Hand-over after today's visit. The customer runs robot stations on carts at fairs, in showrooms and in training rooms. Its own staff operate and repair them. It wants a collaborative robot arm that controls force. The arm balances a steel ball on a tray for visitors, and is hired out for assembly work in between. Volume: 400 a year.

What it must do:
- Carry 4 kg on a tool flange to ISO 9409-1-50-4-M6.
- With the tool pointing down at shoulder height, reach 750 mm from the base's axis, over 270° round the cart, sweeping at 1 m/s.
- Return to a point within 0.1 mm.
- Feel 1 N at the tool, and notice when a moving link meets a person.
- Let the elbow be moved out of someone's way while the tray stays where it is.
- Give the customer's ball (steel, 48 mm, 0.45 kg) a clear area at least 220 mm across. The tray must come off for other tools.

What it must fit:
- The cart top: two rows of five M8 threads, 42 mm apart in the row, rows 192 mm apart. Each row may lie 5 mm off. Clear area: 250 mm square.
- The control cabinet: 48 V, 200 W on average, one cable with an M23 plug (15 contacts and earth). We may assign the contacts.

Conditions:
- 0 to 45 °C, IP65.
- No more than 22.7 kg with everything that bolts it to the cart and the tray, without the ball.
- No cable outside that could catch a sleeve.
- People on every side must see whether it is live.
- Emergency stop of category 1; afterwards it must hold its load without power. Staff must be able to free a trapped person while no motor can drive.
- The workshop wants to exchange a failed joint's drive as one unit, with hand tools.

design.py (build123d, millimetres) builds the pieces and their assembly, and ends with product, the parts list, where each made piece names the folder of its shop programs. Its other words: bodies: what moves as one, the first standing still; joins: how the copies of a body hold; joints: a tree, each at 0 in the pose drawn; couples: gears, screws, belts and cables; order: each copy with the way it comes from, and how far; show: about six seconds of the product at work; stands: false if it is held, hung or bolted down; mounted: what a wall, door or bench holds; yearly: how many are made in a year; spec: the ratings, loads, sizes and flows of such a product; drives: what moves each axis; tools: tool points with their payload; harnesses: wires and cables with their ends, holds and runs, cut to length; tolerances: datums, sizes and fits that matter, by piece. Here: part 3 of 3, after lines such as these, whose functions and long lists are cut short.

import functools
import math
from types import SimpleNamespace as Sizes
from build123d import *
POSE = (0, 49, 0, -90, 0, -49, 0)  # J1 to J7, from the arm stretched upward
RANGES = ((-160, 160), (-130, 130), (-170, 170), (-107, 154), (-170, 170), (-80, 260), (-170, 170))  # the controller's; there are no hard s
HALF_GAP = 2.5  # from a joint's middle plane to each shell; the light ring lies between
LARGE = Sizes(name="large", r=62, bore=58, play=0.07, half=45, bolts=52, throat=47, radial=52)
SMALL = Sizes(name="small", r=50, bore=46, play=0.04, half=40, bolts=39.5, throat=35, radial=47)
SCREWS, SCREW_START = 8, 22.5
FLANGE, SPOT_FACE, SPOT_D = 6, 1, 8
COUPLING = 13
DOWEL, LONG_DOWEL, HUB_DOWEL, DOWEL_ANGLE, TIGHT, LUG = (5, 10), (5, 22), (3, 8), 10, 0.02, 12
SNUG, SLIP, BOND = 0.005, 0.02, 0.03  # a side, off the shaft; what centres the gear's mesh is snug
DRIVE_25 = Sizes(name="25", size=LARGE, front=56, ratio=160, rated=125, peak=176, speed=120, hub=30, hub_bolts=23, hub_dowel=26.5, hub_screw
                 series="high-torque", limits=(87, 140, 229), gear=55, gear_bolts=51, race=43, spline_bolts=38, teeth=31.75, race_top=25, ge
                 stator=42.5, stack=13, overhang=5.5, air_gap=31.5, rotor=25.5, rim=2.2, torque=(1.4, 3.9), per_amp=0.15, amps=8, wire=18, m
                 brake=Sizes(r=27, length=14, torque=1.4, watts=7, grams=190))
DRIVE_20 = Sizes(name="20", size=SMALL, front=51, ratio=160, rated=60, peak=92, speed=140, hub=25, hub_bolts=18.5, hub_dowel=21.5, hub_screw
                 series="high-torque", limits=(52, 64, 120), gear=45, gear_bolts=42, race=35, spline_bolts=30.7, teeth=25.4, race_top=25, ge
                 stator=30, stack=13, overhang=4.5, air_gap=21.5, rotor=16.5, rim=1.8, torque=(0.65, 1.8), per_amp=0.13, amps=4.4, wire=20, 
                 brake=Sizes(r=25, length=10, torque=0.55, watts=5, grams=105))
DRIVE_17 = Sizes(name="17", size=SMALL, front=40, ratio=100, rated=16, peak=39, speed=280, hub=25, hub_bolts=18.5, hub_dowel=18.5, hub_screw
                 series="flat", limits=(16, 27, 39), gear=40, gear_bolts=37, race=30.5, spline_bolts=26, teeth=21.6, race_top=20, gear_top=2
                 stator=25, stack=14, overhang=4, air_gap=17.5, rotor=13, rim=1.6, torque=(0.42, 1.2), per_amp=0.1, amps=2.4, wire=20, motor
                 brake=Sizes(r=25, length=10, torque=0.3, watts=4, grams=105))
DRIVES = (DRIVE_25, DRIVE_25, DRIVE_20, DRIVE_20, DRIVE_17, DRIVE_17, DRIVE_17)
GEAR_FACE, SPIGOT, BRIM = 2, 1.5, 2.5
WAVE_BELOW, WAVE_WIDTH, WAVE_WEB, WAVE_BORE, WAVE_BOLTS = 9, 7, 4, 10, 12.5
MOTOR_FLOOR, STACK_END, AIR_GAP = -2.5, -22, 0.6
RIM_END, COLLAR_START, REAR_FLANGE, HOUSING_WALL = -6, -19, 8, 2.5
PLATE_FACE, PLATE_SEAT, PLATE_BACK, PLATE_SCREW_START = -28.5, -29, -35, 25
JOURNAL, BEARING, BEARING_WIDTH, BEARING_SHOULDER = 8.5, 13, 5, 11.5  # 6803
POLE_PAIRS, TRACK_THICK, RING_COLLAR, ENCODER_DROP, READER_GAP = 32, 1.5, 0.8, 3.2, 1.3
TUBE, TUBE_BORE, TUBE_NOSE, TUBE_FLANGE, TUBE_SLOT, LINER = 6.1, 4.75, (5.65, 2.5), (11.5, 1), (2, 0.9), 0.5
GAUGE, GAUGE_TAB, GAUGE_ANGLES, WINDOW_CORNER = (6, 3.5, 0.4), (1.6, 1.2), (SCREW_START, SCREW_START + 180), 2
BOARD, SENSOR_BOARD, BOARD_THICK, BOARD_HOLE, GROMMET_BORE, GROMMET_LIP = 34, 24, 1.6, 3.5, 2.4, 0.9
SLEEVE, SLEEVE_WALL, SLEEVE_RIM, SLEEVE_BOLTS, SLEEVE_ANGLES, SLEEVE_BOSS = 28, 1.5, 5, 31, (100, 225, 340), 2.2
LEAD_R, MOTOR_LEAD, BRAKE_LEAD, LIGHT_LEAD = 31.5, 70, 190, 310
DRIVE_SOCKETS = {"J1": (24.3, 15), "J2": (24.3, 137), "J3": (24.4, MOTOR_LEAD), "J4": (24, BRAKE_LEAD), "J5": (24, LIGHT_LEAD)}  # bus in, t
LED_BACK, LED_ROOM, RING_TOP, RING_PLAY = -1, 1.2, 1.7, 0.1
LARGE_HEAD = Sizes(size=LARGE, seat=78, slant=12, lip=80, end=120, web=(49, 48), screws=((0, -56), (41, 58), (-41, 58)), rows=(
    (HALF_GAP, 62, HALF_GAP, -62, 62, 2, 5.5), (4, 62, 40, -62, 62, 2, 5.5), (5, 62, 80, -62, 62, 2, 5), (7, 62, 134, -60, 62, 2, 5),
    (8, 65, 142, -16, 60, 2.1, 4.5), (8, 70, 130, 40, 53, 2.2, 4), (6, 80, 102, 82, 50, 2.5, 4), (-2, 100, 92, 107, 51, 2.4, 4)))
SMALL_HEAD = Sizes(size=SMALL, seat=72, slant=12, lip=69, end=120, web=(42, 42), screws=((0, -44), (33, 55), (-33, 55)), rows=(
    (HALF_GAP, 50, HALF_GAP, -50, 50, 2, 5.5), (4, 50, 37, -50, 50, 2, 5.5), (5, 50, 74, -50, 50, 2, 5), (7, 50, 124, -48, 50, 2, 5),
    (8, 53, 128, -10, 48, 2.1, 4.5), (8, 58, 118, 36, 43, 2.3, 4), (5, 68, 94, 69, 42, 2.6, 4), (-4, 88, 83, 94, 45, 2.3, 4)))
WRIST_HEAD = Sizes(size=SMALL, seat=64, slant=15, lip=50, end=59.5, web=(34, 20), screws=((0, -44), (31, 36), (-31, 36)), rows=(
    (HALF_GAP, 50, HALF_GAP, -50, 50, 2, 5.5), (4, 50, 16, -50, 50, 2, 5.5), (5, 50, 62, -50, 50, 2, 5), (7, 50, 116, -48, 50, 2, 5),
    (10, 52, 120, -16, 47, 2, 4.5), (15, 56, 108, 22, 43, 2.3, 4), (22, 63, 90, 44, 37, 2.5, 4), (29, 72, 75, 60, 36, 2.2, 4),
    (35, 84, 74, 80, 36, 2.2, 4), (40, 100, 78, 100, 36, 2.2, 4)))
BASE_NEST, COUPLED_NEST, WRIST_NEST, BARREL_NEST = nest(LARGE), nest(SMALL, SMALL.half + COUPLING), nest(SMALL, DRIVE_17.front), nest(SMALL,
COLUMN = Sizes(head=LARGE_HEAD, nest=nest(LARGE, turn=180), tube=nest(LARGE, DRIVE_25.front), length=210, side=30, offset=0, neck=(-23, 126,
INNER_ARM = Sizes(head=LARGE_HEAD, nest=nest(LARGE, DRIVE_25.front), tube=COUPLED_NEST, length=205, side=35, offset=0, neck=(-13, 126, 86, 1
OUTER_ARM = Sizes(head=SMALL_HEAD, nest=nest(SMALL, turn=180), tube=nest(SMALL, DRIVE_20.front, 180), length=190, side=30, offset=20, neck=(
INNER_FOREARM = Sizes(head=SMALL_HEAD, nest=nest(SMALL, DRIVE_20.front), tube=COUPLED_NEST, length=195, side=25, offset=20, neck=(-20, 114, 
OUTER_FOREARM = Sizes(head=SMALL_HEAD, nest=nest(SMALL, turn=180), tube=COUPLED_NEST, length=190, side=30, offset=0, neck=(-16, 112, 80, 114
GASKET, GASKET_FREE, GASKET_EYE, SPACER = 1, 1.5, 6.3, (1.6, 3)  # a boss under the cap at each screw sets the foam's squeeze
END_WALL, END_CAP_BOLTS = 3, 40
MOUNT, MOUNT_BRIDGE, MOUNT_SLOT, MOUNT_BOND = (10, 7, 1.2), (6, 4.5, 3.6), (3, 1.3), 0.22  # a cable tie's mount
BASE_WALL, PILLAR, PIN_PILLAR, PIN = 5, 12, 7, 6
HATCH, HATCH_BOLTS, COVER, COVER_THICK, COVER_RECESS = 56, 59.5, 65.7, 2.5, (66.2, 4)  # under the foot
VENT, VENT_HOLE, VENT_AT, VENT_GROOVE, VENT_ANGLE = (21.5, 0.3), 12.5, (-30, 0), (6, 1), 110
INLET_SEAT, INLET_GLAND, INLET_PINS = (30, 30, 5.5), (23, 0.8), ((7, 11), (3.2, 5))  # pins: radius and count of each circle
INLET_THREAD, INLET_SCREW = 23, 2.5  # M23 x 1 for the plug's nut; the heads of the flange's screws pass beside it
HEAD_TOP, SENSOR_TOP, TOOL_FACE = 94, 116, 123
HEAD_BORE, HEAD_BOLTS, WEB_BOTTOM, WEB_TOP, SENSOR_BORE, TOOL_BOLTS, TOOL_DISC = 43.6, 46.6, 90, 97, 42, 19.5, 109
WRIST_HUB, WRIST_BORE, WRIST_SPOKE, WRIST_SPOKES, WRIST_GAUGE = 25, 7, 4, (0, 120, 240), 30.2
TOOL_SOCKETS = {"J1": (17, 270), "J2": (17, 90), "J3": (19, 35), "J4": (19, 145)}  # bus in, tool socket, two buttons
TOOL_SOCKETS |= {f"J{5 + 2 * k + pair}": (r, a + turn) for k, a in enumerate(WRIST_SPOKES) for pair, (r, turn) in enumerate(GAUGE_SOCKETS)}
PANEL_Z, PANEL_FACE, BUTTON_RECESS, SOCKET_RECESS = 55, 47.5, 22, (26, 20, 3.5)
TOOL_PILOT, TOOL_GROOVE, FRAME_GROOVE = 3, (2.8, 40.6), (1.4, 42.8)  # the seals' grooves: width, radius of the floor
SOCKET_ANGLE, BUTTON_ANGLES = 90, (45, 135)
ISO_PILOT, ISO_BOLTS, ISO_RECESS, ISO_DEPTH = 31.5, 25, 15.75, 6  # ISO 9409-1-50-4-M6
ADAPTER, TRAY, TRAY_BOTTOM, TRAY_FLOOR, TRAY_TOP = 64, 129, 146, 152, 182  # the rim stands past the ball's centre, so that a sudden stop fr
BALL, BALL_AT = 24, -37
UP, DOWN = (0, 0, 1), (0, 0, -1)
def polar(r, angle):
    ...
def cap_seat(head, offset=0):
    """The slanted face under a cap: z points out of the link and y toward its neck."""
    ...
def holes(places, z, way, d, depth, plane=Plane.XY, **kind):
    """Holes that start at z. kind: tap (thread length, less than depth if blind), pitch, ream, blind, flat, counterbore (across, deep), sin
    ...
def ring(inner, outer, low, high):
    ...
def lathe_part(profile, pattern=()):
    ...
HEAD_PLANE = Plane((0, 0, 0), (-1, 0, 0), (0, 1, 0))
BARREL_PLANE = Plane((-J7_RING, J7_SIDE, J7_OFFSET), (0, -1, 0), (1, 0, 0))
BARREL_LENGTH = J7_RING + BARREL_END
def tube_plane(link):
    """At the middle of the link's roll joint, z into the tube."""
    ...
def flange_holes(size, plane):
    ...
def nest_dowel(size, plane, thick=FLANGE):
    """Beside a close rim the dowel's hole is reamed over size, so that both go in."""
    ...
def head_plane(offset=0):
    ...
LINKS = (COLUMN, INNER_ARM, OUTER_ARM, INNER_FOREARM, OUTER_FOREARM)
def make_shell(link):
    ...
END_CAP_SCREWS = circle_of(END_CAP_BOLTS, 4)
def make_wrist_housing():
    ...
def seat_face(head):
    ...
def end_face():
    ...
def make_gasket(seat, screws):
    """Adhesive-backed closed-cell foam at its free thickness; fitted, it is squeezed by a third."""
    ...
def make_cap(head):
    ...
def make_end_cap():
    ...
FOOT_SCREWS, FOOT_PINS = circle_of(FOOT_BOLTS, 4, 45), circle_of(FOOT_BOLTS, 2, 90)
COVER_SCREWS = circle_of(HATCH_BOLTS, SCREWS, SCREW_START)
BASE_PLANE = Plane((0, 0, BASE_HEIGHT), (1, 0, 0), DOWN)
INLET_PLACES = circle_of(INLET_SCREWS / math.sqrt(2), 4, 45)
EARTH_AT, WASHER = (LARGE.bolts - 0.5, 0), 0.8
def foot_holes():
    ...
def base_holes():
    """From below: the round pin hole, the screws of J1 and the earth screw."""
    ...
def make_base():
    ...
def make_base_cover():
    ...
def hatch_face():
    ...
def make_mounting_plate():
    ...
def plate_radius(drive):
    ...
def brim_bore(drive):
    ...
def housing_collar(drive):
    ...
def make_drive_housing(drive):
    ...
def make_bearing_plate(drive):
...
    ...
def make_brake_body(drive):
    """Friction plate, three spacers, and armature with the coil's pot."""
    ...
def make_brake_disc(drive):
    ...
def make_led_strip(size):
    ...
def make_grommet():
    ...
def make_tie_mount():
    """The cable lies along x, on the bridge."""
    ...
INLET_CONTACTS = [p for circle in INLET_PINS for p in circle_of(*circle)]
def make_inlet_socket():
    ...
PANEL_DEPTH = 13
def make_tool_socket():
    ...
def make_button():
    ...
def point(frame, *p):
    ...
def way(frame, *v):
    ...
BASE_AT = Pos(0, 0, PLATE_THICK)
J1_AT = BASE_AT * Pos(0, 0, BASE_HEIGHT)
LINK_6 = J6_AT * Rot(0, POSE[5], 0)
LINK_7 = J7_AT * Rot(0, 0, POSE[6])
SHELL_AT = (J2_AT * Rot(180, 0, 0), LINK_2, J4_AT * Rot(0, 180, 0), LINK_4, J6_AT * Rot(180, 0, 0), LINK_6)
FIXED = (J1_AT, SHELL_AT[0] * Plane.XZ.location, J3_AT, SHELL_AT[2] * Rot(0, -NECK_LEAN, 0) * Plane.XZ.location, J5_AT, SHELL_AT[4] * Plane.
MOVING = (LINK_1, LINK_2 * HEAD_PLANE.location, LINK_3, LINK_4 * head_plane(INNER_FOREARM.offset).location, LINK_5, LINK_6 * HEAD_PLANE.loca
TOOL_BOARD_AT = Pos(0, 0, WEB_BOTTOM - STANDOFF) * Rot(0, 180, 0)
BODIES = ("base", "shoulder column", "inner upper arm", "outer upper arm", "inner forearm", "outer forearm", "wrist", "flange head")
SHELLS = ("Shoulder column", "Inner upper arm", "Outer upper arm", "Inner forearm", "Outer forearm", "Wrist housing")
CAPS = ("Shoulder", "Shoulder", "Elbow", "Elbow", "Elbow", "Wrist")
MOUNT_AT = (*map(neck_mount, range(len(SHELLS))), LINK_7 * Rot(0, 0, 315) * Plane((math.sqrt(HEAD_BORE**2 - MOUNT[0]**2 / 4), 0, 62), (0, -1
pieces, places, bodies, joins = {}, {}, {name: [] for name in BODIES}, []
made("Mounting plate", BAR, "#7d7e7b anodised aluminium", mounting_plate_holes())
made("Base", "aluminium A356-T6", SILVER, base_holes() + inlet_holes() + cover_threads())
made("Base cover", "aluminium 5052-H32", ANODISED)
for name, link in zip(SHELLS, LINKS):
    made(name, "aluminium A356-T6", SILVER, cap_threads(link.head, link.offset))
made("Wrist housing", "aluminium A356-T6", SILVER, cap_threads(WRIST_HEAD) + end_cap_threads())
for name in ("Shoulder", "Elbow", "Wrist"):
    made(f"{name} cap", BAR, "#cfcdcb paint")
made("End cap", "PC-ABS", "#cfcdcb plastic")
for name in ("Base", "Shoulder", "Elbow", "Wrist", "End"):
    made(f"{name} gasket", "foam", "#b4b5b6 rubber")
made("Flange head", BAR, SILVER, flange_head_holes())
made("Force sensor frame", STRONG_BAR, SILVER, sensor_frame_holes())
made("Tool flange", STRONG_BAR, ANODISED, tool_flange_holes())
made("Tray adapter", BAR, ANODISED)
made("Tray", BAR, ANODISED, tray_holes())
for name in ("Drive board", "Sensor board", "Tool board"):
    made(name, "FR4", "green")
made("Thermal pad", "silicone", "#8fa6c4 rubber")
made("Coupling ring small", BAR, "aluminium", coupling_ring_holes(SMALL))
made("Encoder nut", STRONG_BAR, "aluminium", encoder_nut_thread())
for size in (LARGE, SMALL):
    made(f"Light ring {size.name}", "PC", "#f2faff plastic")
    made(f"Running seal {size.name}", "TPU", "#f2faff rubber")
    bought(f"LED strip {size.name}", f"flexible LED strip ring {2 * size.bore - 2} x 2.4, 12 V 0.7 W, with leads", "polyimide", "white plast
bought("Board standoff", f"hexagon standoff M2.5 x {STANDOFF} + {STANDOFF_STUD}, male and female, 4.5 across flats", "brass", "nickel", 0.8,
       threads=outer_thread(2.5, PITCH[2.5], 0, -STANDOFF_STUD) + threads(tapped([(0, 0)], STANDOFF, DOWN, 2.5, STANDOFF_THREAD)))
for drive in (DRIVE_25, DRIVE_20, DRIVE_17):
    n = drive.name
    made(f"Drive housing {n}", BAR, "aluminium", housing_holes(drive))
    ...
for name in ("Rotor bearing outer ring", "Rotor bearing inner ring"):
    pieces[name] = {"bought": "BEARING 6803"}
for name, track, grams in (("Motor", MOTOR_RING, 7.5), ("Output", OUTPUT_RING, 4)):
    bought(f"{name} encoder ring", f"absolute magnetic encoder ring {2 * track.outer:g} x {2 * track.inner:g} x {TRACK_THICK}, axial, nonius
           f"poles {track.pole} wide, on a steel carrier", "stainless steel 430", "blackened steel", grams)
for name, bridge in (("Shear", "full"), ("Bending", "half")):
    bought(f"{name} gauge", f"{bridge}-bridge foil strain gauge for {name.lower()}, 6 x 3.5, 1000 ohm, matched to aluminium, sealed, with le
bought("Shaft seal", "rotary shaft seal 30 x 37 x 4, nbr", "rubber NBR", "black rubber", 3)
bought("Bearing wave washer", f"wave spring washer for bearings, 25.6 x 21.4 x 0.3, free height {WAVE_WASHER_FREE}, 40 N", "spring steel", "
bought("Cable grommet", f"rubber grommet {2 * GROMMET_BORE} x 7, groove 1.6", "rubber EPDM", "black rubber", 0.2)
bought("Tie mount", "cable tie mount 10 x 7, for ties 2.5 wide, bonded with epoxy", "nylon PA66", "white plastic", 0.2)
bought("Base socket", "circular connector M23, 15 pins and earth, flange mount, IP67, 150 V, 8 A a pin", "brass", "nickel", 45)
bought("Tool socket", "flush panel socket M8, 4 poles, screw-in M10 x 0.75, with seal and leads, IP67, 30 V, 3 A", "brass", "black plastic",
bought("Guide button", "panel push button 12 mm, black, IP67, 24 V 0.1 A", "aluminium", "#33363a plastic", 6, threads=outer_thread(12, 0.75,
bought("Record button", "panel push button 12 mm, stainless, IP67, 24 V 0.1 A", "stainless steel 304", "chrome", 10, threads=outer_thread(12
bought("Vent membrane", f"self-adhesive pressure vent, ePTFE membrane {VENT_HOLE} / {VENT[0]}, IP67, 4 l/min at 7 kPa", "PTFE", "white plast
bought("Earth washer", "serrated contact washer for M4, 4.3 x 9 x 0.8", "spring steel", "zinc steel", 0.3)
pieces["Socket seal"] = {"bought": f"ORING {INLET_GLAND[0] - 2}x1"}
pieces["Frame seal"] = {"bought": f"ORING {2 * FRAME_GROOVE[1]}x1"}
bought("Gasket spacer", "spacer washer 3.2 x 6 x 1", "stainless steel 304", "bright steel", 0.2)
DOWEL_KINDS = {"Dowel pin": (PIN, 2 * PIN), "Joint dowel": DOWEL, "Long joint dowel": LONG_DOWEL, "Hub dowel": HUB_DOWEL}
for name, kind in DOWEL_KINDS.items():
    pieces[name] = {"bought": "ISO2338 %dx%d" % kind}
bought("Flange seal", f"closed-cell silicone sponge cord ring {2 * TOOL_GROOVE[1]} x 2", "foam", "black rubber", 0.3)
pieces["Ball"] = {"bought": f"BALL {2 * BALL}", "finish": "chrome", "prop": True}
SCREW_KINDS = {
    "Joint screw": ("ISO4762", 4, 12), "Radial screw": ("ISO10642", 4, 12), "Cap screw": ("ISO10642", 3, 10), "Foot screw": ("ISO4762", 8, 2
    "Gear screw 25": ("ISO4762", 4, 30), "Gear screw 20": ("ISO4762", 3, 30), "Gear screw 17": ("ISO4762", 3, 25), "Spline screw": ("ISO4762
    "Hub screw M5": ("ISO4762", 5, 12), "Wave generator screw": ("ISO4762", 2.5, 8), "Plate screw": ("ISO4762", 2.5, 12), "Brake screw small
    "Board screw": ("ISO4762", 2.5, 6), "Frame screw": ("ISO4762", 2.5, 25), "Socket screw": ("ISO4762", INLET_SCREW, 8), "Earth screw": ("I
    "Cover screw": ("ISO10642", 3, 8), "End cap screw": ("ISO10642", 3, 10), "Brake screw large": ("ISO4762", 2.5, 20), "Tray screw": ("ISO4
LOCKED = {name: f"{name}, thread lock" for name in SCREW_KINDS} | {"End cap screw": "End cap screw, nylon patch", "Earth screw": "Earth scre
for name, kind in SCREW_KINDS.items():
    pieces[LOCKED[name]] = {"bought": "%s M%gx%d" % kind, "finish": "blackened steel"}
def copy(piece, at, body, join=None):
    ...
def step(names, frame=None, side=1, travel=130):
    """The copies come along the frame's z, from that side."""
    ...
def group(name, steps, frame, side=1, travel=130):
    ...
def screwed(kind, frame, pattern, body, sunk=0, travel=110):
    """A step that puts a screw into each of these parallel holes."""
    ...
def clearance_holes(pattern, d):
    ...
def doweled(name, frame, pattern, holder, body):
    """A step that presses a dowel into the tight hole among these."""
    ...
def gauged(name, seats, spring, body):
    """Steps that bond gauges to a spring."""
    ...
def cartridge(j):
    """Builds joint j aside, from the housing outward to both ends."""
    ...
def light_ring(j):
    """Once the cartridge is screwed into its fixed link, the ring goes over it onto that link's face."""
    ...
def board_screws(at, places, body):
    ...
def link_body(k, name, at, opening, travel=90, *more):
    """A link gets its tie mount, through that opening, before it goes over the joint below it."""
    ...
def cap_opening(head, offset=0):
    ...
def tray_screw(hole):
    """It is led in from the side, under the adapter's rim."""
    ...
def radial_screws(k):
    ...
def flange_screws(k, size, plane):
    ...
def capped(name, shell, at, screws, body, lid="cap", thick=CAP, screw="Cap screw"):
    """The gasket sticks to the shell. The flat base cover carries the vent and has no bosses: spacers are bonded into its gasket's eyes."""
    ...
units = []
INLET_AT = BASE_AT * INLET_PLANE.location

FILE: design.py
order = [step(copy("Mounting plate", Pos(0, 0, 0), "base")),
         step([copy("Dowel pin", BASE_AT * Pos(*p, -PIN), "base", ("Mounting plate-1", "press")) for p in FOOT_PINS], BASE_AT, 1, 15),
         *group("foot", [step(copy("Base", BASE_AT, "base")), *cartridge(0), screwed("Joint screw", BASE_AT, flange_holes(BASE_NEST, BASE_PLANE), "base", travel=125),
                         step(copy("Earth washer", J1_AT * Pos(*EARTH_AT, -LARGE.half - FLANGE - WASHER), "base"), BASE_AT, -1, 125),
                         screwed("Earth screw", BASE_AT, [h for h in base_holes() if h.tap], "base", -WASHER, 125),
                         step(copy("Socket seal", INLET_AT * Pos(0, 0, 0.5 - INLET_GLAND[1]), "base"), INLET_AT, 1, 20),
                         step(copy("Base socket", INLET_AT, "base"), INLET_AT, 1, 20), screwed("Socket screw", INLET_AT, holes(INLET_PLACES, 3, DOWN, INLET_SCREW, 3), "base", travel=25),
                         *capped("Base", "Base", BASE_AT * Pos(0, 0, COVER_RECESS[1]) * Rot(180, 0, 0), COVER_SCREWS, "base", "cover", COVER_THICK, "Cover screw")], BASE_AT, 1, 20),
         screwed("Foot screw", BASE_AT, foot_holes(), "base", travel=230), *light_ring(0)]
for k, link in enumerate(LINKS):
    head = k, link.nest, head_plane(link.offset)
    order += link_body(k, SHELLS[k], SHELL_AT[k], cap_opening(link.head, link.offset))
    order += [flange_screws(*head), *cartridge(k + 1), *radial_screws(k)] if k % 2 else [*radial_screws(k), *cartridge(k + 1), flange_screws(*head)]
    order += light_ring(k + 1)
order += [*link_body(5, "Wrist housing", LINK_6, cap_opening(WRIST_HEAD)), flange_screws(5, WRIST_NEST, HEAD_PLANE),
          *cartridge(6), flange_screws(5, BARREL_NEST, BARREL_PLANE), *light_ring(6)]
TIP = BODIES[7]
order += [*link_body(6, "Flange head", LINK_7, Pos(0, 0, HEAD_TOP), 70, doweled("Hub dowel", LINK_7, flange_head_holes(), "Flange head-1", TIP)),
          screwed("Joint screw", LINK_7, flange_holes(WRIST_NEST, Plane.XY), TIP, travel=70)]
for name, angle in zip(("Tool socket", "Guide button", "Record button"), (SOCKET_ANGLE, *BUTTON_ANGLES)):
    order.append(step(copy(name, LINK_7 * panel(angle).location, TIP), LINK_7 * panel(angle).location, 1, 20))
order += [
    *group("wrist force sensor", [
        step(copy("Force sensor frame", LINK_7, TIP)), *gauged("Bending gauge", [LINK_7 * seat for seat in wrist_gauges()], "Force sensor frame-1", TIP),
        *group("tool side", [step(copy("Tool flange", LINK_7, TIP)), doweled("Hub dowel", LINK_7, tool_flange_holes(), "Tool flange-1", TIP),
                             step(copy("Flange seal", LINK_7 * Pos(0, 0, TOOL_SEAL_Z), TIP), LINK_7, 1, 20)], LINK_7, 1, 30),
        screwed("Joint screw", LINK_7, clearance_holes(sensor_frame_holes(), 4), TIP, travel=25),
        step(copy("Frame seal", LINK_7 * Pos(0, 0, FRAME_SEAL_Z), TIP), LINK_7, -1, 15),
        step([copy("Board standoff", LINK_7 * Pos(*p, WEB_BOTTOM) * Rot(180, 0, 0), TIP) for p in TOOL_BOARD_SCREWS], LINK_7, -1, 15),
        step(copy("Tool board", LINK_7 * TOOL_BOARD_AT, TIP), LINK_7, -1, 20),
        board_screws(LINK_7 * TOOL_BOARD_AT, flipped(TOOL_BOARD_SCREWS), TIP)], LINK_7, 1, 30),
    screwed("Frame screw", LINK_7, clearance_holes(sensor_frame_holes(), 2.5), TIP, travel=40)]
for k, (head, offset) in enumerate([*((link.head, link.offset) for link in LINKS), (WRIST_HEAD, 0)]):
    order += capped(CAPS[k], SHELLS[k], SHELL_AT[k] * cap_seat(head, offset).location, head.screws, BODIES[k + 1])
order += [*capped("End", "Wrist housing", LINK_6 * BARREL_PLANE.offset(BARREL_LENGTH).location, END_CAP_SCREWS, "wrist", "cap", END_WALL, "End cap screw"),
          *group("adapter", [step(copy("Tray adapter", LINK_7, TIP)),
                             step(copy("Dowel pin", LINK_7 * Pos(ISO_BOLTS, 0, TOOL_FACE - PIN), TIP, ("Tray adapter-1", "press")), LINK_7, -1, 15)], LINK_7, 1, 15),
          screwed("Hub screw M6", LINK_7, clearance_holes(tray_adapter_holes(), 6), TIP, travel=35),
          step(copy("Tray", LINK_7, TIP), LINK_7, 1, 10), *map(tray_screw, clearance_holes(tray_adapter_holes(), 3)),
          step(copy("Ball", LINK_7 * Pos(BALL_AT, -12, TRAY_FLOOR + BALL), TIP, ("Tray-1", "rests")), LINK_7, 1, 40)]  # the ball rolls freely and the wrist balances it


# ================================================================ sizes that are held closer than their process usually gives
def fit(r, z, size, **more):
    return {"at": [r, 0, z], "size": size, "ra": 0.8, **more}


def centring(r, z, size, zone=0.02):
    """A seat that centres the wave generator in the gear, or a hub on its flange. A pilot is turned in one chucking with its seat."""
    return fit(r, z, size, position=zone)


def pinned(pattern, dowel=HUB_DOWEL, zone=0.02):
    """The holes among these for dowels up to that size; each goes together with a pilot."""
    return [{"at": [round(v, 3) for v in h.at + h.way * 2], "d": h.d, "position": zone} for h in pattern if h.ream and round(h.d) <= dowel[0]]


def land(r, z, plane=Plane.XY, **more):
    """A face in the stack that sets the preload of a lip seal or a wave washer, or an encoder's gap."""
    return {"at": point(plane.location, *polar(r, 100), z), "place": 0.03, **more}


def nest_lands(size, plane):
    """The seal's track, and the floor."""
    return [land(size.r - 2, HALF_GAP, plane, ra=0.8), land(size.bore - 0.7, size.depth, plane)]


def link_seat(size, plane):
    """Its lands and, round a close rim, its bore and its dowel's hole."""
    bore = {"at": point(plane.location, *polar(size.bore, SCREW_START - 90), size.radial), "size": "H7"}
    return nest_lands(size, plane) + [bore, *pinned(nest_dowel(size, plane), DOWEL, 0.03)] * size.close


held = {"Tool flange": [fit(ISO_RECESS, TOOL_FACE - 3, "H7"), fit(ISO_PILOT, TOOL_FACE - 3, "h8"), {"at": [ISO_BOLTS, 0, TOOL_FACE - 3], "size": "H7", "position": 0.02}],
        "Flange head": [fit(SMALL.bore, SMALL.half - 5, "H7"), fit(HEAD_BORE, HEAD_TOP - 2, "H7"), *nest_lands(WRIST_NEST, Plane.XY)],
        "Force sensor frame": [fit(HEAD_BORE - 2 * SLIP, HEAD_TOP - 0.6, "js7")],
        "Tray adapter": [{"at": [ISO_BOLTS, 0, TOOL_FACE + 3], "position": 0.02}],
        "Base": nest_lands(BASE_NEST, BASE_PLANE),
        "Wrist housing": nest_lands(WRIST_NEST, HEAD_PLANE) + nest_lands(BARREL_NEST, BARREL_PLANE),
        "Coupling ring small": [fit(SMALL.bore - SLIP, SMALL.half + 2, "js7"), *pinned(coupling_ring_holes(SMALL), DOWEL),
                                *(land(SMALL.bore - 1, z) for z in (SMALL.half, SMALL.half + COUPLING))]}
for name, pattern in (("Tool flange", tool_flange_holes()), ("Flange head", flange_head_holes()), ("Force sensor frame", sensor_frame_holes())):
    held[name] += pinned(pattern)
for name, link in zip(SHELLS, LINKS):
    held[name] = link_seat(link.nest, head_plane(link.offset)) + link_seat(link.tube, tube_plane(link))
for drive in (DRIVE_25, DRIVE_20, DRIVE_17):
    n, size, top = drive.name, drive.size, drive.gear_top
    held[f"Bearing plate {n}"] = [centring(BEARING, PLATE_BACK + 2, "H6"), centring(drive.stator + BOND - SNUG, PLATE_SEAT + 3, "h6", 0.03), land(BEARING - 0.7, PLATE_BACK + BEARING_WIDTH),
                                  land(SLEEVE_BOLTS - SLEEVE_BOSS + 0.4, board_seat(drive))]
    held[f"Output flange {n}"] = [centring(BEARING, top + 2, "H6"), centring(drive.teeth + 1.5 - SNUG, top - 0.6, "h6", 0.03), land(BEARING, hub_face(drive)),
                                  centring(BEARING_SHOULDER, hub_face(drive) - 1.5, "H7"), *pinned(output_flange_holes(drive))]
    held[f"Drive housing {n}"] = [centring(drive.stator + BOND, STACK_END + 2, "H6"), centring(brim_bore(drive) - SNUG, GEAR_FACE + 0.6, "h6", 0.03), land(size.bore - 1.5, -size.half),
                                  land(plate_radius(drive) - 1, PLATE_SEAT), land(drive.gear - 1, GEAR_FACE)]
    held[f"Torque sensor disc {n}"] = [fit(spring_rim(drive), drive.front - 1, "js7"), fit(TUBE, hub_face(drive), "H7"), land(size.bore - 1.5, drive.front),
                                       centring(BEARING_SHOULDER - SLIP, hub_face(drive) - 1.5, "h7", 0.025), *pinned(torque_spring_holes(drive), DOWEL), land(TUBE_NOSE[0] - 0.4, tube_top(drive))]
    held[f"Cable tube {n}"] = [fit(TUBE - SNUG, hub_face(drive) - 1, "h7"), land(TUBE_NOSE[0] - 0.4, tube_top(drive)), land(TUBE_FLANGE[0] - 1, encoder_face(drive) + TRACK_THICK)]
    held[f"Rotor clamp ring {n}"] = [fit(rotor_ring_profile(drive)[0][0], STACK_END - 1.5, "JS6")]
    held[f"Motor shaft {n}"] = [*(fit(JOURNAL, z + 2, "js5") for z in (PLATE_BACK, top)), centring(WAVE_BORE - SNUG, top - 6, "js5", 0.01), fit(drive.rotor - BOND, STACK_END - 1.5, "js5")]
tolerances = {name: {"features": features} for name, features in held.items()}

# ================================================================ joints
joints, couples, drives = [], [], []
for j, (drive, unit) in enumerate(zip(DRIVES, units)):
    name, axis = f"J{j + 1}", {"type": "hinge", "on": BODIES[j], "at": point(FIXED[j], 0, 0, 0), "axis": way(FIXED[j], *UP)}
    joints += [{"name": name, "moves": BODIES[j + 1], "range": [end - POSE[j] for end in RANGES[j]], **axis}, {"name": f"{name} rotor", "moves": f"{name} rotor", **axis}]
    # With the flexspline held, the circular spline turns with the motor, at the gear's ratio plus one.
    couples.append({"follows": f"{name} rotor", "drive": name, "ratio": drive.ratio + 1, "between": [unit.wave, unit.spline], "unit": True})
    # rated: under the gear's lasting limit, and under the motor's lasting torque at 60 % efficiency. Stretched out with 4 kg, J2 holds 122 N m,
    # J3 and J4 56, the wrist 15. Each brake holds 1.6 to 2 times that, and slips under its gear's repeated peak.
    drives.append({"joint": name, "by": [unit.stator, unit.rotor], "rated": drive.rated, "peak": drive.peak, "speed": drive.speed, "brake": True})


# ================================================================ wiring
# Rails from the control box, which fuses each, charges the DC links softly and takes the braking energy, by the base socket and through every joint:
#   +48V, 9 A (15 A for two seconds), fused at 10 A: the motors' bridges and the tool board. It keeps four pairs of wires and contacts
#     (12 A) to its very end; each drive board takes its share through a fuse and a choke, the tool board through a 1 A fuse;
#   HOLD, 48 V, 1.2 A, fused at 2 A: the brakes' coils; a diode on each drive board keeps the motors from feeding it;
#   ENABLE, 48 V, 0.1 A, fused at 0.5 A: the only supply of the gate drivers.
#   From +48V or HOLD each drive board makes 12 V, 0.3 A (light ring), 5 V, 0.25 A (encoders) and 3.3 V, 0.1 A (controller, its sensor board).
#   The tool board makes 24 V, 0.5 A (tool socket, behind a 0.6 A limiter) and, apart from that, its own 3.3 V.
#   CANH and CANL are a twisted pair, which ends on the tool board.
# Each joint: motor on three half bridges (J3), brake on a low-side switch (J4), light ring on another (J5), both encoders read
#   by chips under the drive board, torque sensor through the cable tube (J2). Wrist sensor, buttons and tool socket: tool board.
# Stop, category 1: at the button on the control box the motors brake the arm. At standstill, and after 0.5 s whatever the controllers do,
#   its safety relay opens all three rails. Each brake's coil empties into a 65 V clamp, and its springs close it within 30 ms. The gate
#   drivers' store lasts 40 ms, in which each controller, seeing HOLD gone, holds or shorts its motor; then the bridges are dead.
# Rescue: its release switch gives HOLD alone; the pendant then opens one brake at a time, in short pulses, while no motor can be driven.
BUS_PAIRS, BUS_AMPS = 4, (9, 8, 4.5, 3.5, 1.8, 1.3, 0.8, 0.35)  # into J1 to J7, and into the tool board
# Free lengths of each joint's harness: from the grommet to the hold in the next link, from there to the next board, and back to the sensor board.
JOINT_LEADS = ((215, 90, 115), (211, 110, 112), (200, 75, 85), (190, 105, 95), (195, 75, 120), (170, 66, 65), (160, 55, 75))
GAUGE_LEADS = {"large": 32, "small": 23}
# The halves of a spoke's two bridges: free length, and the way round the spoke.
WRIST_LEADS = (((32, (28, -2, 78)), (50, (28, -3, 103), (28, -6, 94), (28, -7, 78))), ((32, (33, 7, 88), (33, 7, 78)), (45, (33, -7, 91), (34, -2, 80))))
harnesses = []

def bus_wires(amps):
    """In the order of the pins."""
    return [*[("+48V", "AWG22 PTFE flex red", round(amps / BUS_PAIRS, 2)), ("GND", "AWG22 PTFE flex black", round(amps / BUS_PAIRS, 2))] * BUS_PAIRS,
            ("HOLD", "AWG26 PTFE flex brown", 1.2), ("ENABLE", "AWG26 PTFE flex violet", 0.1), *CAN_PAIR]


CAN_PAIR = [("CANH", "AWG26 PTFE flex yellow", 0.05), ("CANL", "AWG26 PTFE flex green", 0.05)]
SENSOR_WIRES = [("+3V3", "AWG26 PTFE flex orange", 0.02), ("GND", "AWG26 PTFE flex black", 0.02), ("TORQUE", "AWG26 PTFE flex white", 0.01)]


def plug(board, ref, **more):
    return {"board": board, "ref": ref, **more}


def round_point(frame, r, angle, z):
    return point(frame, *polar(r, angle), z)


def leads(on, frame, r, angle, z, out, pitch):
    return {"on": on, "by": "lead", "at": round_point(frame, r, angle, z), "out": way(frame, *out), "row": way(frame, *polar(1, angle + 90), 0), "pitch": pitch}


def harness(name, after, a, b, via, wires, cover=None, **more):
    """Pin to like pin between two ends."""
    run = ["a", *via, "b"]
    harnesses.append({"name": name, "after": after, "ends": {"a": a, "b": b}, "runs": [{"via": run, "cover": cover} if cover else run],
                      "wires": [[net, f"a.{pin}", f"b.{pin}", *rest] for pin, (net, *rest) in enumerate(wires, 1)], **more})
    return harnesses[-1]


def gauge_tab(gauge, seat):
    return {"on": gauge, "by": "lead", "at": point(seat, (GAUGE[0] - GAUGE_TAB[0]) / 2, 0, GAUGE_TAB[1]), "out": way(seat, *UP), "row": way(seat, 0, 1, 0), "pitch": 0.8}


def gauge_wires(ref, sides):
    """Of a full bridge, "PN", or of one half."""
    cores = (("+3V3", "red"), *((f"{ref}_{side}", {"P": "green", "N": "white"}[side]) for side in sides), ("GND", "black"))
    return [(net, f"AWG32 PTFE {colour}", 0.004) for net, colour in cores]


def link_hold(j, last):
    seat = MOUNT_AT[j]
    return {"tie": f"Tie mount-{j + 1}", "at": point(seat, 0, 0, MOUNT_BRIDGE[2] + GROMMET_BORE), "along": way(seat, 1, 0, 0), "after": "Record button-1" if last else f"@J{j + 2} cartridge"}


for j, (drive, unit, fixed, moving) in enumerate(zip(DRIVES, units, FIXED, MOVING)):
    name, board, sensor, built, last = f"J{j + 1}", f"Drive board-{j + 1}", f"Sensor board-{j + 1}", unit.last, j == len(DRIVES) - 1
    back, collar = board_seat(drive) - BOARD_THICK / 2, housing_collar(drive)
    # Fine-stranded wires take the joint's turn as twist, all the way from the drive board's grommet to the hold in the next link.
    twisting, onward, branch = JOINT_LEADS[j]
    bus = list(enumerate(bus_wires(BUS_AMPS[j + 1]), 1))
    passed_on = bus[:2 * BUS_PAIRS] + bus[-2:] if last else bus
    harnesses.append({
        "name": f"{name} through", "after": built,
        "ends": {"a": plug(board, "J2", fitted_in_place=True), "sensor": plug(sensor, "J1"),
                 "b": plug("Tool board-1", "J1") if last else plug(f"Drive board-{j + 2}", "J1", **({} if j in (1, 3) else {"after": f"@J{j + 2} cartridge"}))},
        "holds": {"rear": {"by": f"Cable grommet-{j + 1}", "at": point(fixed, 0, 0, back), "along": way(fixed, *UP)}, "link": link_hold(j, last)},
        "runs": [{"via": ["a", 41, round_point(fixed, 12, DRIVE_SOCKETS["J2"][1], back - 18), "rear", twisting, point(moving, 0, 0, liner_top(drive)), "link", onward, "b"], "cover": "twisted"},
                 {"via": ["link", branch, "sensor"], "cover": "twisted"}],
        "wires": [[net, f"a.{pin}", f"b.{to}", *rest] for to, (pin, (net, *rest)) in enumerate(passed_on, 1)]
        + [[net, f"a.{len(bus) + pin}", f"sensor.{pin}", *rest] for pin, (net, *rest) in enumerate(SENSOR_WIRES, 1)]})
    harness(f"{name} motor", built, leads(unit.stator, fixed, LEAD_R, MOTOR_LEAD, LEAD_TAB, DOWN, 2.2), plug(board, "J3"), [2 * drive.brake.length + 29, round_point(fixed, LEAD_R, MOTOR_LEAD, back)],
            [(phase, f"AWG{drive.wire} PTFE {colour}", drive.amps) for phase, colour in zip("UVW", ("brown", "black", "grey"))])
    harness(f"{name} brake", built, leads(unit.brake, fixed, LEAD_R, BRAKE_LEAD, brake_end(drive) + 3, DOWN, 2), plug(board, "J4"), [32, round_point(fixed, LEAD_R, BRAKE_LEAD, back)],
            [(net, f"AWG26 PTFE {colour}", round(drive.brake.watts / 48, 2)) for net, colour in (("HOLD", "red"), ("BRAKE", "blue"))])
    harness(f"{name} light", built, leads(unit.strip, fixed, drive.size.bore - LED_ROOM - 0.5, LIGHT_LEAD, RIM_END, DOWN, 1.5), plug(board, "J5", fitted_in_place=True),
            [drive.size.bore + drive.brake.length + 20,
             *(round_point(fixed, r, LIGHT_LEAD, z) for r, z in ((collar + 3, PLATE_SEAT + 4), (collar - 1, PLATE_SEAT - 1), (LEAD_R, PLATE_BACK - 4), (LEAD_R, back)))],
            [("+12V", "AWG28 PTFE red", 0.06), ("LIGHT", "AWG28 PTFE white", 0.06)], "shrink")
    for k, seat in enumerate(spring_gauges(drive), 1):
        harness(f"{name} gauge {k}", built, gauge_tab(f"Shear gauge-{2 * j + k}", moving * seat), plug(sensor, f"J{k + 1}", keyed="a numbered sleeve"),
                [GAUGE_LEADS[drive.size.name]], gauge_wires(f"J{k + 1}", "PN"), "twisted")

inlet = harness("Base", "Base socket-1", {"on": "Base socket-1", "by": "solder", "at": point(INLET_AT, 0, 0, -9), "out": way(INLET_AT, *DOWN),
                                          "pins": {str(pin): point(INLET_AT, *p, -9) for pin, p in enumerate(INLET_CONTACTS, 1)}},
                plug("Drive board-1", "J1"), [95], bus_wires(BUS_AMPS[0]), "twisted")
inlet["ends"]["earth"] = {"on": "Earth screw-1", "by": "ring M4", "at": point(J1_AT, *EARTH_AT, -LARGE.half - FLANGE), "out": way(J1_AT, *polar(1, 235), 0), "row": list(DOWN)}
inlet["runs"].append(["a", 100, "earth"])
inlet["wires"].append(["PE", f"a.{len(INLET_CONTACTS)}", "earth.1", "0.75 mm2 green-yellow"])

for k, ref in enumerate(list(TOOL_SOCKETS)[4:]):
    spoke, cores = LINK_7 * Rot(0, 0, WRIST_SPOKES[k // 2]), [(f"{side}.{pin}", wire) for side in "PN" for pin, wire in enumerate(gauge_wires(ref, side), 1)]
    harnesses.append({
        "name": f"Wrist gauge {k + 1}", "after": "Tool board-1",
        "ends": {side: gauge_tab(f"Bending gauge-{i + 1}", LINK_7 * wrist_gauges()[i]) for i, side in enumerate("PN", 2 * k)} | {"b": plug("Tool board-1", ref, keyed="a numbered sleeve")},
        "runs": [{"via": [side, length, *(point(spoke, *p) for p in points), "b"], "cover": "twisted"} for side, (length, *points) in zip("PN", WRIST_LEADS[k % 2])],
        "wires": [[net, tab, f"b.{pin}", *rest] for pin, (tab, (net, *rest)) in enumerate(cores, 1)]})
# In the flange head each lead lies in a bow, long enough to be plugged in before the wrist sensor goes on.
for name, angle, ref, wires in (
        ("Tool socket", SOCKET_ANGLE, "J2", (("TOOL_24V", "brown", 0.5), ("TOOL_IN", "white", 0.01), ("GND", "blue", 0.5), ("TOOL_OUT", "black", 0.1))),
        ("Guide button", BUTTON_ANGLES[0], "J3", (("GUIDE", "white", 0.01), ("GND", "black", 0.01))), ("Record button", BUTTON_ANGLES[1], "J4", (("RECORD", "grey", 0.01), ("GND", "black", 0.01)))):
    harness(name, "Record button-1", leads(f"{name}-1", LINK_7, PANEL_FACE - PANEL_DEPTH, angle, PANEL_Z, (*polar(-1, angle), 0), 1.6), plug("Tool board-1", ref),
            [84, round_point(LINK_7, 28, angle, 66), round_point(LINK_7, 3, angle, 72)], [(net, f"AWG28 PTFE {colour}", amps) for net, colour, amps in wires])


def copies(piece, shape):
    return [at * shape for at in places[piece]]


def dowel_pins(kind):
    return copies(kind, make_dowel_pin(*DOWEL_KINDS[kind]))


def screws(kind):
    return copies(LOCKED[kind], make_screw(*SCREW_KINDS[kind]))


if __name__ == "__main__":
    assembly = Compound(children=[
        *copies("Mounting plate", make_mounting_plate()),  # Mounting plate
        *copies("Base", make_base()),  # Base
        *copies("Shoulder column", make_shell(COLUMN)),  # Shoulder column
        *copies("Inner upper arm", make_shell(INNER_ARM)),  # Inner upper arm
        *copies("Outer upper arm", make_shell(OUTER_ARM)),  # Outer upper arm
        *copies("Inner forearm", make_shell(INNER_FOREARM)),  # Inner forearm
        *copies("Outer forearm", make_shell(OUTER_FOREARM)),  # Outer forearm
        *copies("Wrist housing", make_wrist_housing()),  # Wrist housing
        *copies("Shoulder cap", make_cap(LARGE_HEAD)),  # Shoulder cap
        *copies("Shoulder gasket", make_gasket(seat_face(LARGE_HEAD), LARGE_HEAD.screws)),  # Shoulder gasket
        *copies("Elbow cap", make_cap(SMALL_HEAD)),  # Elbow cap
        *copies("Elbow gasket", make_gasket(seat_face(SMALL_HEAD), SMALL_HEAD.screws)),  # Elbow gasket
        *copies("Wrist cap", make_cap(WRIST_HEAD)),  # Wrist cap
        *copies("Wrist gasket", make_gasket(seat_face(WRIST_HEAD), WRIST_HEAD.screws)),  # Wrist gasket
        *copies("Base cover", make_base_cover()),  # Base cover
        *copies("Base gasket", make_gasket(hatch_face(), COVER_SCREWS)),  # Base gasket
        *copies("Vent membrane", lathe_part(ring(0, VENT[0] / 2, 0, VENT[1]))),  # Vent membrane
        *copies("Earth washer", lathe_part(ring(2.15, 4.5, 0, WASHER))),  # Earth washer
        *copies("End cap", make_end_cap()),  # End cap
        *copies("End gasket", make_gasket(end_face(), END_CAP_SCREWS)),  # End gasket
        *copies("Gasket spacer", lathe_part(ring(*SPACER, 0, GASKET))),  # Gasket spacer
        *copies("Drive housing 25", make_drive_housing(DRIVE_25)),  # Drive housing 25
        *copies("Bearing plate 25", make_bearing_plate(DRIVE_25)),  # Bearing plate 25
        *copies("Motor shaft 25", make_motor_shaft(DRIVE_25)),  # Motor shaft 25
        *copies("Rotor clamp ring 25", make_rotor_ring(DRIVE_25)),  # Rotor clamp ring 25
        *copies("Output flange 25", make_output_flange(DRIVE_25)),  # Output flange 25
        *copies("Torque sensor disc 25", make_torque_spring(DRIVE_25)),  # Torque sensor disc 25
        *copies("Flexspline 25", make_flexspline(DRIVE_25)),  # Flexspline 25
        *copies("Crossed roller bearing 25", make_output_bearing(DRIVE_25)),  # Crossed roller bearing 25
        *copies("Circular spline 25", make_circular_spline(DRIVE_25)),  # Circular spline 25
        *copies("Wave generator 25", make_wave_generator(DRIVE_25)),  # Wave generator 25
        *copies("Motor stator 25", make_stator(DRIVE_25)),  # Motor stator 25
        *copies("Motor rotor 25", make_rotor(DRIVE_25)),  # Motor rotor 25
        *copies("Brake body 25", make_brake_body(DRIVE_25)),  # Brake body 25
        *copies("Brake disc 25", make_brake_disc(DRIVE_25)),  # Brake disc 25
        *copies("Cable tube 25", make_cable_tube(DRIVE_25)),  # Cable tube 25
        *copies("Tube liner 25", make_tube_liner(DRIVE_25)),  # Tube liner 25
        *copies("Drive housing 20", make_drive_housing(DRIVE_20)),  # Drive housing 20
        *copies("Bearing plate 20", make_bearing_plate(DRIVE_20)),  # Bearing plate 20
        *copies("Motor shaft 20", make_motor_shaft(DRIVE_20)),  # Motor shaft 20
        *copies("Rotor clamp ring 20", make_rotor_ring(DRIVE_20)),  # Rotor clamp ring 20
        *copies("Output flange 20", make_output_flange(DRIVE_20)),  # Output flange 20
        *copies("Torque sensor disc 20", make_torque_spring(DRIVE_20)),  # Torque sensor disc 20
        *copies("Flexspline 20", make_flexspline(DRIVE_20)),  # Flexspline 20
        *copies("Crossed roller bearing 20", make_output_bearing(DRIVE_20)),  # Crossed roller bearing 20
        *copies("Circular spline 20", make_circular_spline(DRIVE_20)),  # Circular spline 20
        *copies("Wave generator 20", make_wave_generator(DRIVE_20)),  # Wave generator 20
        *copies("Motor stator 20", make_stator(DRIVE_20)),  # Motor stator 20
        *copies("Motor rotor 20", make_rotor(DRIVE_20)),  # Motor rotor 20
        *copies("Brake body 20", make_brake_body(DRIVE_20)),  # Brake body 20
        *copies("Brake disc 20", make_brake_disc(DRIVE_20)),  # Brake disc 20
        *copies("Cable tube 20", make_cable_tube(DRIVE_20)),  # Cable tube 20
        *copies("Tube liner 20", make_tube_liner(DRIVE_20)),  # Tube liner 20
        *copies("Drive housing 17", make_drive_housing(DRIVE_17)),  # Drive housing 17
        *copies("Bearing plate 17", make_bearing_plate(DRIVE_17)),  # Bearing plate 17
        *copies("Motor shaft 17", make_motor_shaft(DRIVE_17)),  # Motor shaft 17
        *copies("Rotor clamp ring 17", make_rotor_ring(DRIVE_17)),  # Rotor clamp ring 17
        *copies("Output flange 17", make_output_flange(DRIVE_17)),  # Output flange 17
        *copies("Torque sensor disc 17", make_torque_spring(DRIVE_17)),  # Torque sensor disc 17
        *copies("Flexspline 17", make_flexspline(DRIVE_17)),  # Flexspline 17
        *copies("Crossed roller bearing 17", make_output_bearing(DRIVE_17)),  # Crossed roller bearing 17
        *copies("Circular spline 17", make_circular_spline(DRIVE_17)),  # Circular spline 17
        *copies("Wave generator 17", make_wave_generator(DRIVE_17)),  # Wave generator 17
        *copies("Motor stator 17", make_stator(DRIVE_17)),  # Motor stator 17
        *copies("Motor rotor 17", make_rotor(DRIVE_17)),  # Motor rotor 17
        *copies("Brake body 17", make_brake_body(DRIVE_17)),  # Brake body 17
        *copies("Brake disc 17", make_brake_disc(DRIVE_17)),  # Brake disc 17
        *copies("Cable tube 17", make_cable_tube(DRIVE_17)),  # Cable tube 17
        *copies("Tube liner 17", make_tube_liner(DRIVE_17)),  # Tube liner 17
        *copies("Light ring large", make_light_ring(LARGE)),  # Light ring large
        *copies("LED strip large", make_led_strip(LARGE)),  # LED strip large
        *copies("Running seal large", make_lip_seal(LARGE)),  # Running seal large
        *copies("Coupling ring small", make_coupling_ring(SMALL)),  # Coupling ring small
        *copies("Light ring small", make_light_ring(SMALL)),  # Light ring small
        *copies("LED strip small", make_led_strip(SMALL)),  # LED strip small
        *copies("Running seal small", make_lip_seal(SMALL)),  # Running seal small
        *copies("Board standoff", make_standoff()),  # Board standoff
        *copies("Thermal pad", make_thermal_pad()),  # Thermal pad
        *copies("Rotor bearing outer ring", make_bearing_ring(True)),  # Rotor bearing outer ring
        *copies("Rotor bearing inner ring", make_bearing_ring(False)),  # Rotor bearing inner ring
        *copies("Bearing wave washer", make_wave_washer()),  # Bearing wave washer
        *copies("Cable grommet", make_grommet()),  # Cable grommet
        *copies("Tie mount", make_tie_mount()),  # Tie mount
        *copies("Drive board", make_board(drive_board_outline())),  # Drive board
        *copies("Sensor board", make_board(sensor_board_outline())),  # Sensor board
        *copies("Tool board", make_board(tool_board_outline())),  # Tool board
        *copies("Shear gauge", make_gauge()),  # Shear gauge
        *copies("Bending gauge", make_gauge()),  # Bending gauge
        *copies("Socket seal", make_o_ring(INLET_GLAND[0] - 2, 1)),  # Socket seal
        *copies("Frame seal", make_o_ring(2 * FRAME_GROOVE[1], 1)),  # Frame seal
        *copies("Base socket", make_inlet_socket()),  # Base socket
        *copies("Guide button", make_button()),  # Guide button
        *copies("Record button", make_button()),  # Record button
        *copies("Force sensor frame", make_sensor_frame()),  # Force sensor frame
        *copies("Flange seal", make_o_ring(2 * TOOL_GROOVE[1], 2)),  # Flange seal
        *copies("Shaft seal", make_shaft_seal()),  # Shaft seal
        *copies("Encoder nut", make_encoder_nut()),  # Encoder nut
        *copies("Motor encoder ring", make_motor_ring()),  # Motor encoder ring
        *copies("Output encoder ring", make_output_ring()),  # Output encoder ring
        *copies("Flange head", make_flange_head()),  # Flange head
        *copies("Tool socket", make_tool_socket()),  # Tool socket
        *copies("Tool flange", make_tool_flange()),  # Tool flange
        *dowel_pins("Dowel pin"),  # Dowel pin
        *dowel_pins("Joint dowel"),  # Joint dowel
        *dowel_pins("Long joint dowel"),  # Long joint dowel
        *dowel_pins("Hub dowel"),  # Hub dowel
        *copies("Tray adapter", make_tray_adapter()),  # Tray adapter
        *copies("Tray", make_tray()),  # Tray
        *copies("Ball", make_ball()),  # Ball
        *screws("Joint screw"),  # Joint screw, thread lock
        *screws("Radial screw"),  # Radial screw, thread lock
        *screws("Cap screw"),  # Cap screw, thread lock
        *screws("Foot screw"),  # Foot screw, thread lock
        *screws("Gear screw 25"),  # Gear screw 25, thread lock
        *screws("Gear screw 20"),  # Gear screw 20, thread lock
        *screws("Gear screw 17"),  # Gear screw 17, thread lock
        *screws("Spline screw"),  # Spline screw, thread lock
        *screws("Hub screw M6"),  # Hub screw M6, thread lock
        *screws("Hub screw M5"),  # Hub screw M5, thread lock
        *screws("Wave generator screw"),  # Wave generator screw, thread lock
        *screws("Plate screw"),  # Plate screw, thread lock
        *screws("Brake screw large"),  # Brake screw large, thread lock
        *screws("Brake screw small"),  # Brake screw small, thread lock
        *screws("Tray screw"),  # Tray screw, thread lock
        *screws("Board screw"),  # Board screw, thread lock
        *screws("Frame screw"),  # Frame screw, thread lock
        *screws("Socket screw"),  # Socket screw, thread lock
        *screws("Earth screw"),  # Earth screw
        *screws("Cover screw"),  # Cover screw, thread lock
        *screws("End cap screw"),  # End cap screw, nylon patch
    ])

ROUND_TRIP = ((20, -10, 12, 5, -9, 16, 45), (35, -15, 22, 15, -13, 32, 90), (20, -5, 12, 20, -9, 26, 45), (0, 8, 0, 22, 0, 14, 0),
              (-20, 10, -12, 12, 15, 4, -45), (-35, 5, -22, 0, 27, 0, -90), (-20, 0, -12, -8, 16, -6, -45), (0, 0, 0, 0, 0, 0, 0))

product = {
    "name": "Seven-axis force-controlled collaborative robot arm",
    "yearly": 400,
    "pieces": pieces, "bodies": bodies, "joins": joins, "joints": joints, "couples": couples, "drives": drives, "order": order, "harnesses": harnesses, "tolerances": tolerances,
    "tools": [{"on": "Tool flange-1", "at": point(LINK_7, 0, 0, TOOL_FACE), "payload_kg": 4}],
    "stands": False, "mounted": ["Mounting plate-1"],
    "show": [{"move": {f"J{j}": angle for j, angle in enumerate(pose, 1)}, "seconds": 0.8, "steady": True} for pose in ROUND_TRIP],
    "spec": {"grams": 22700, "volts": 48, "watts": 200, "ip": 65, "celsius": [0, 45], "mates": [["Tool flange-1", "PCD 50"]]},
}
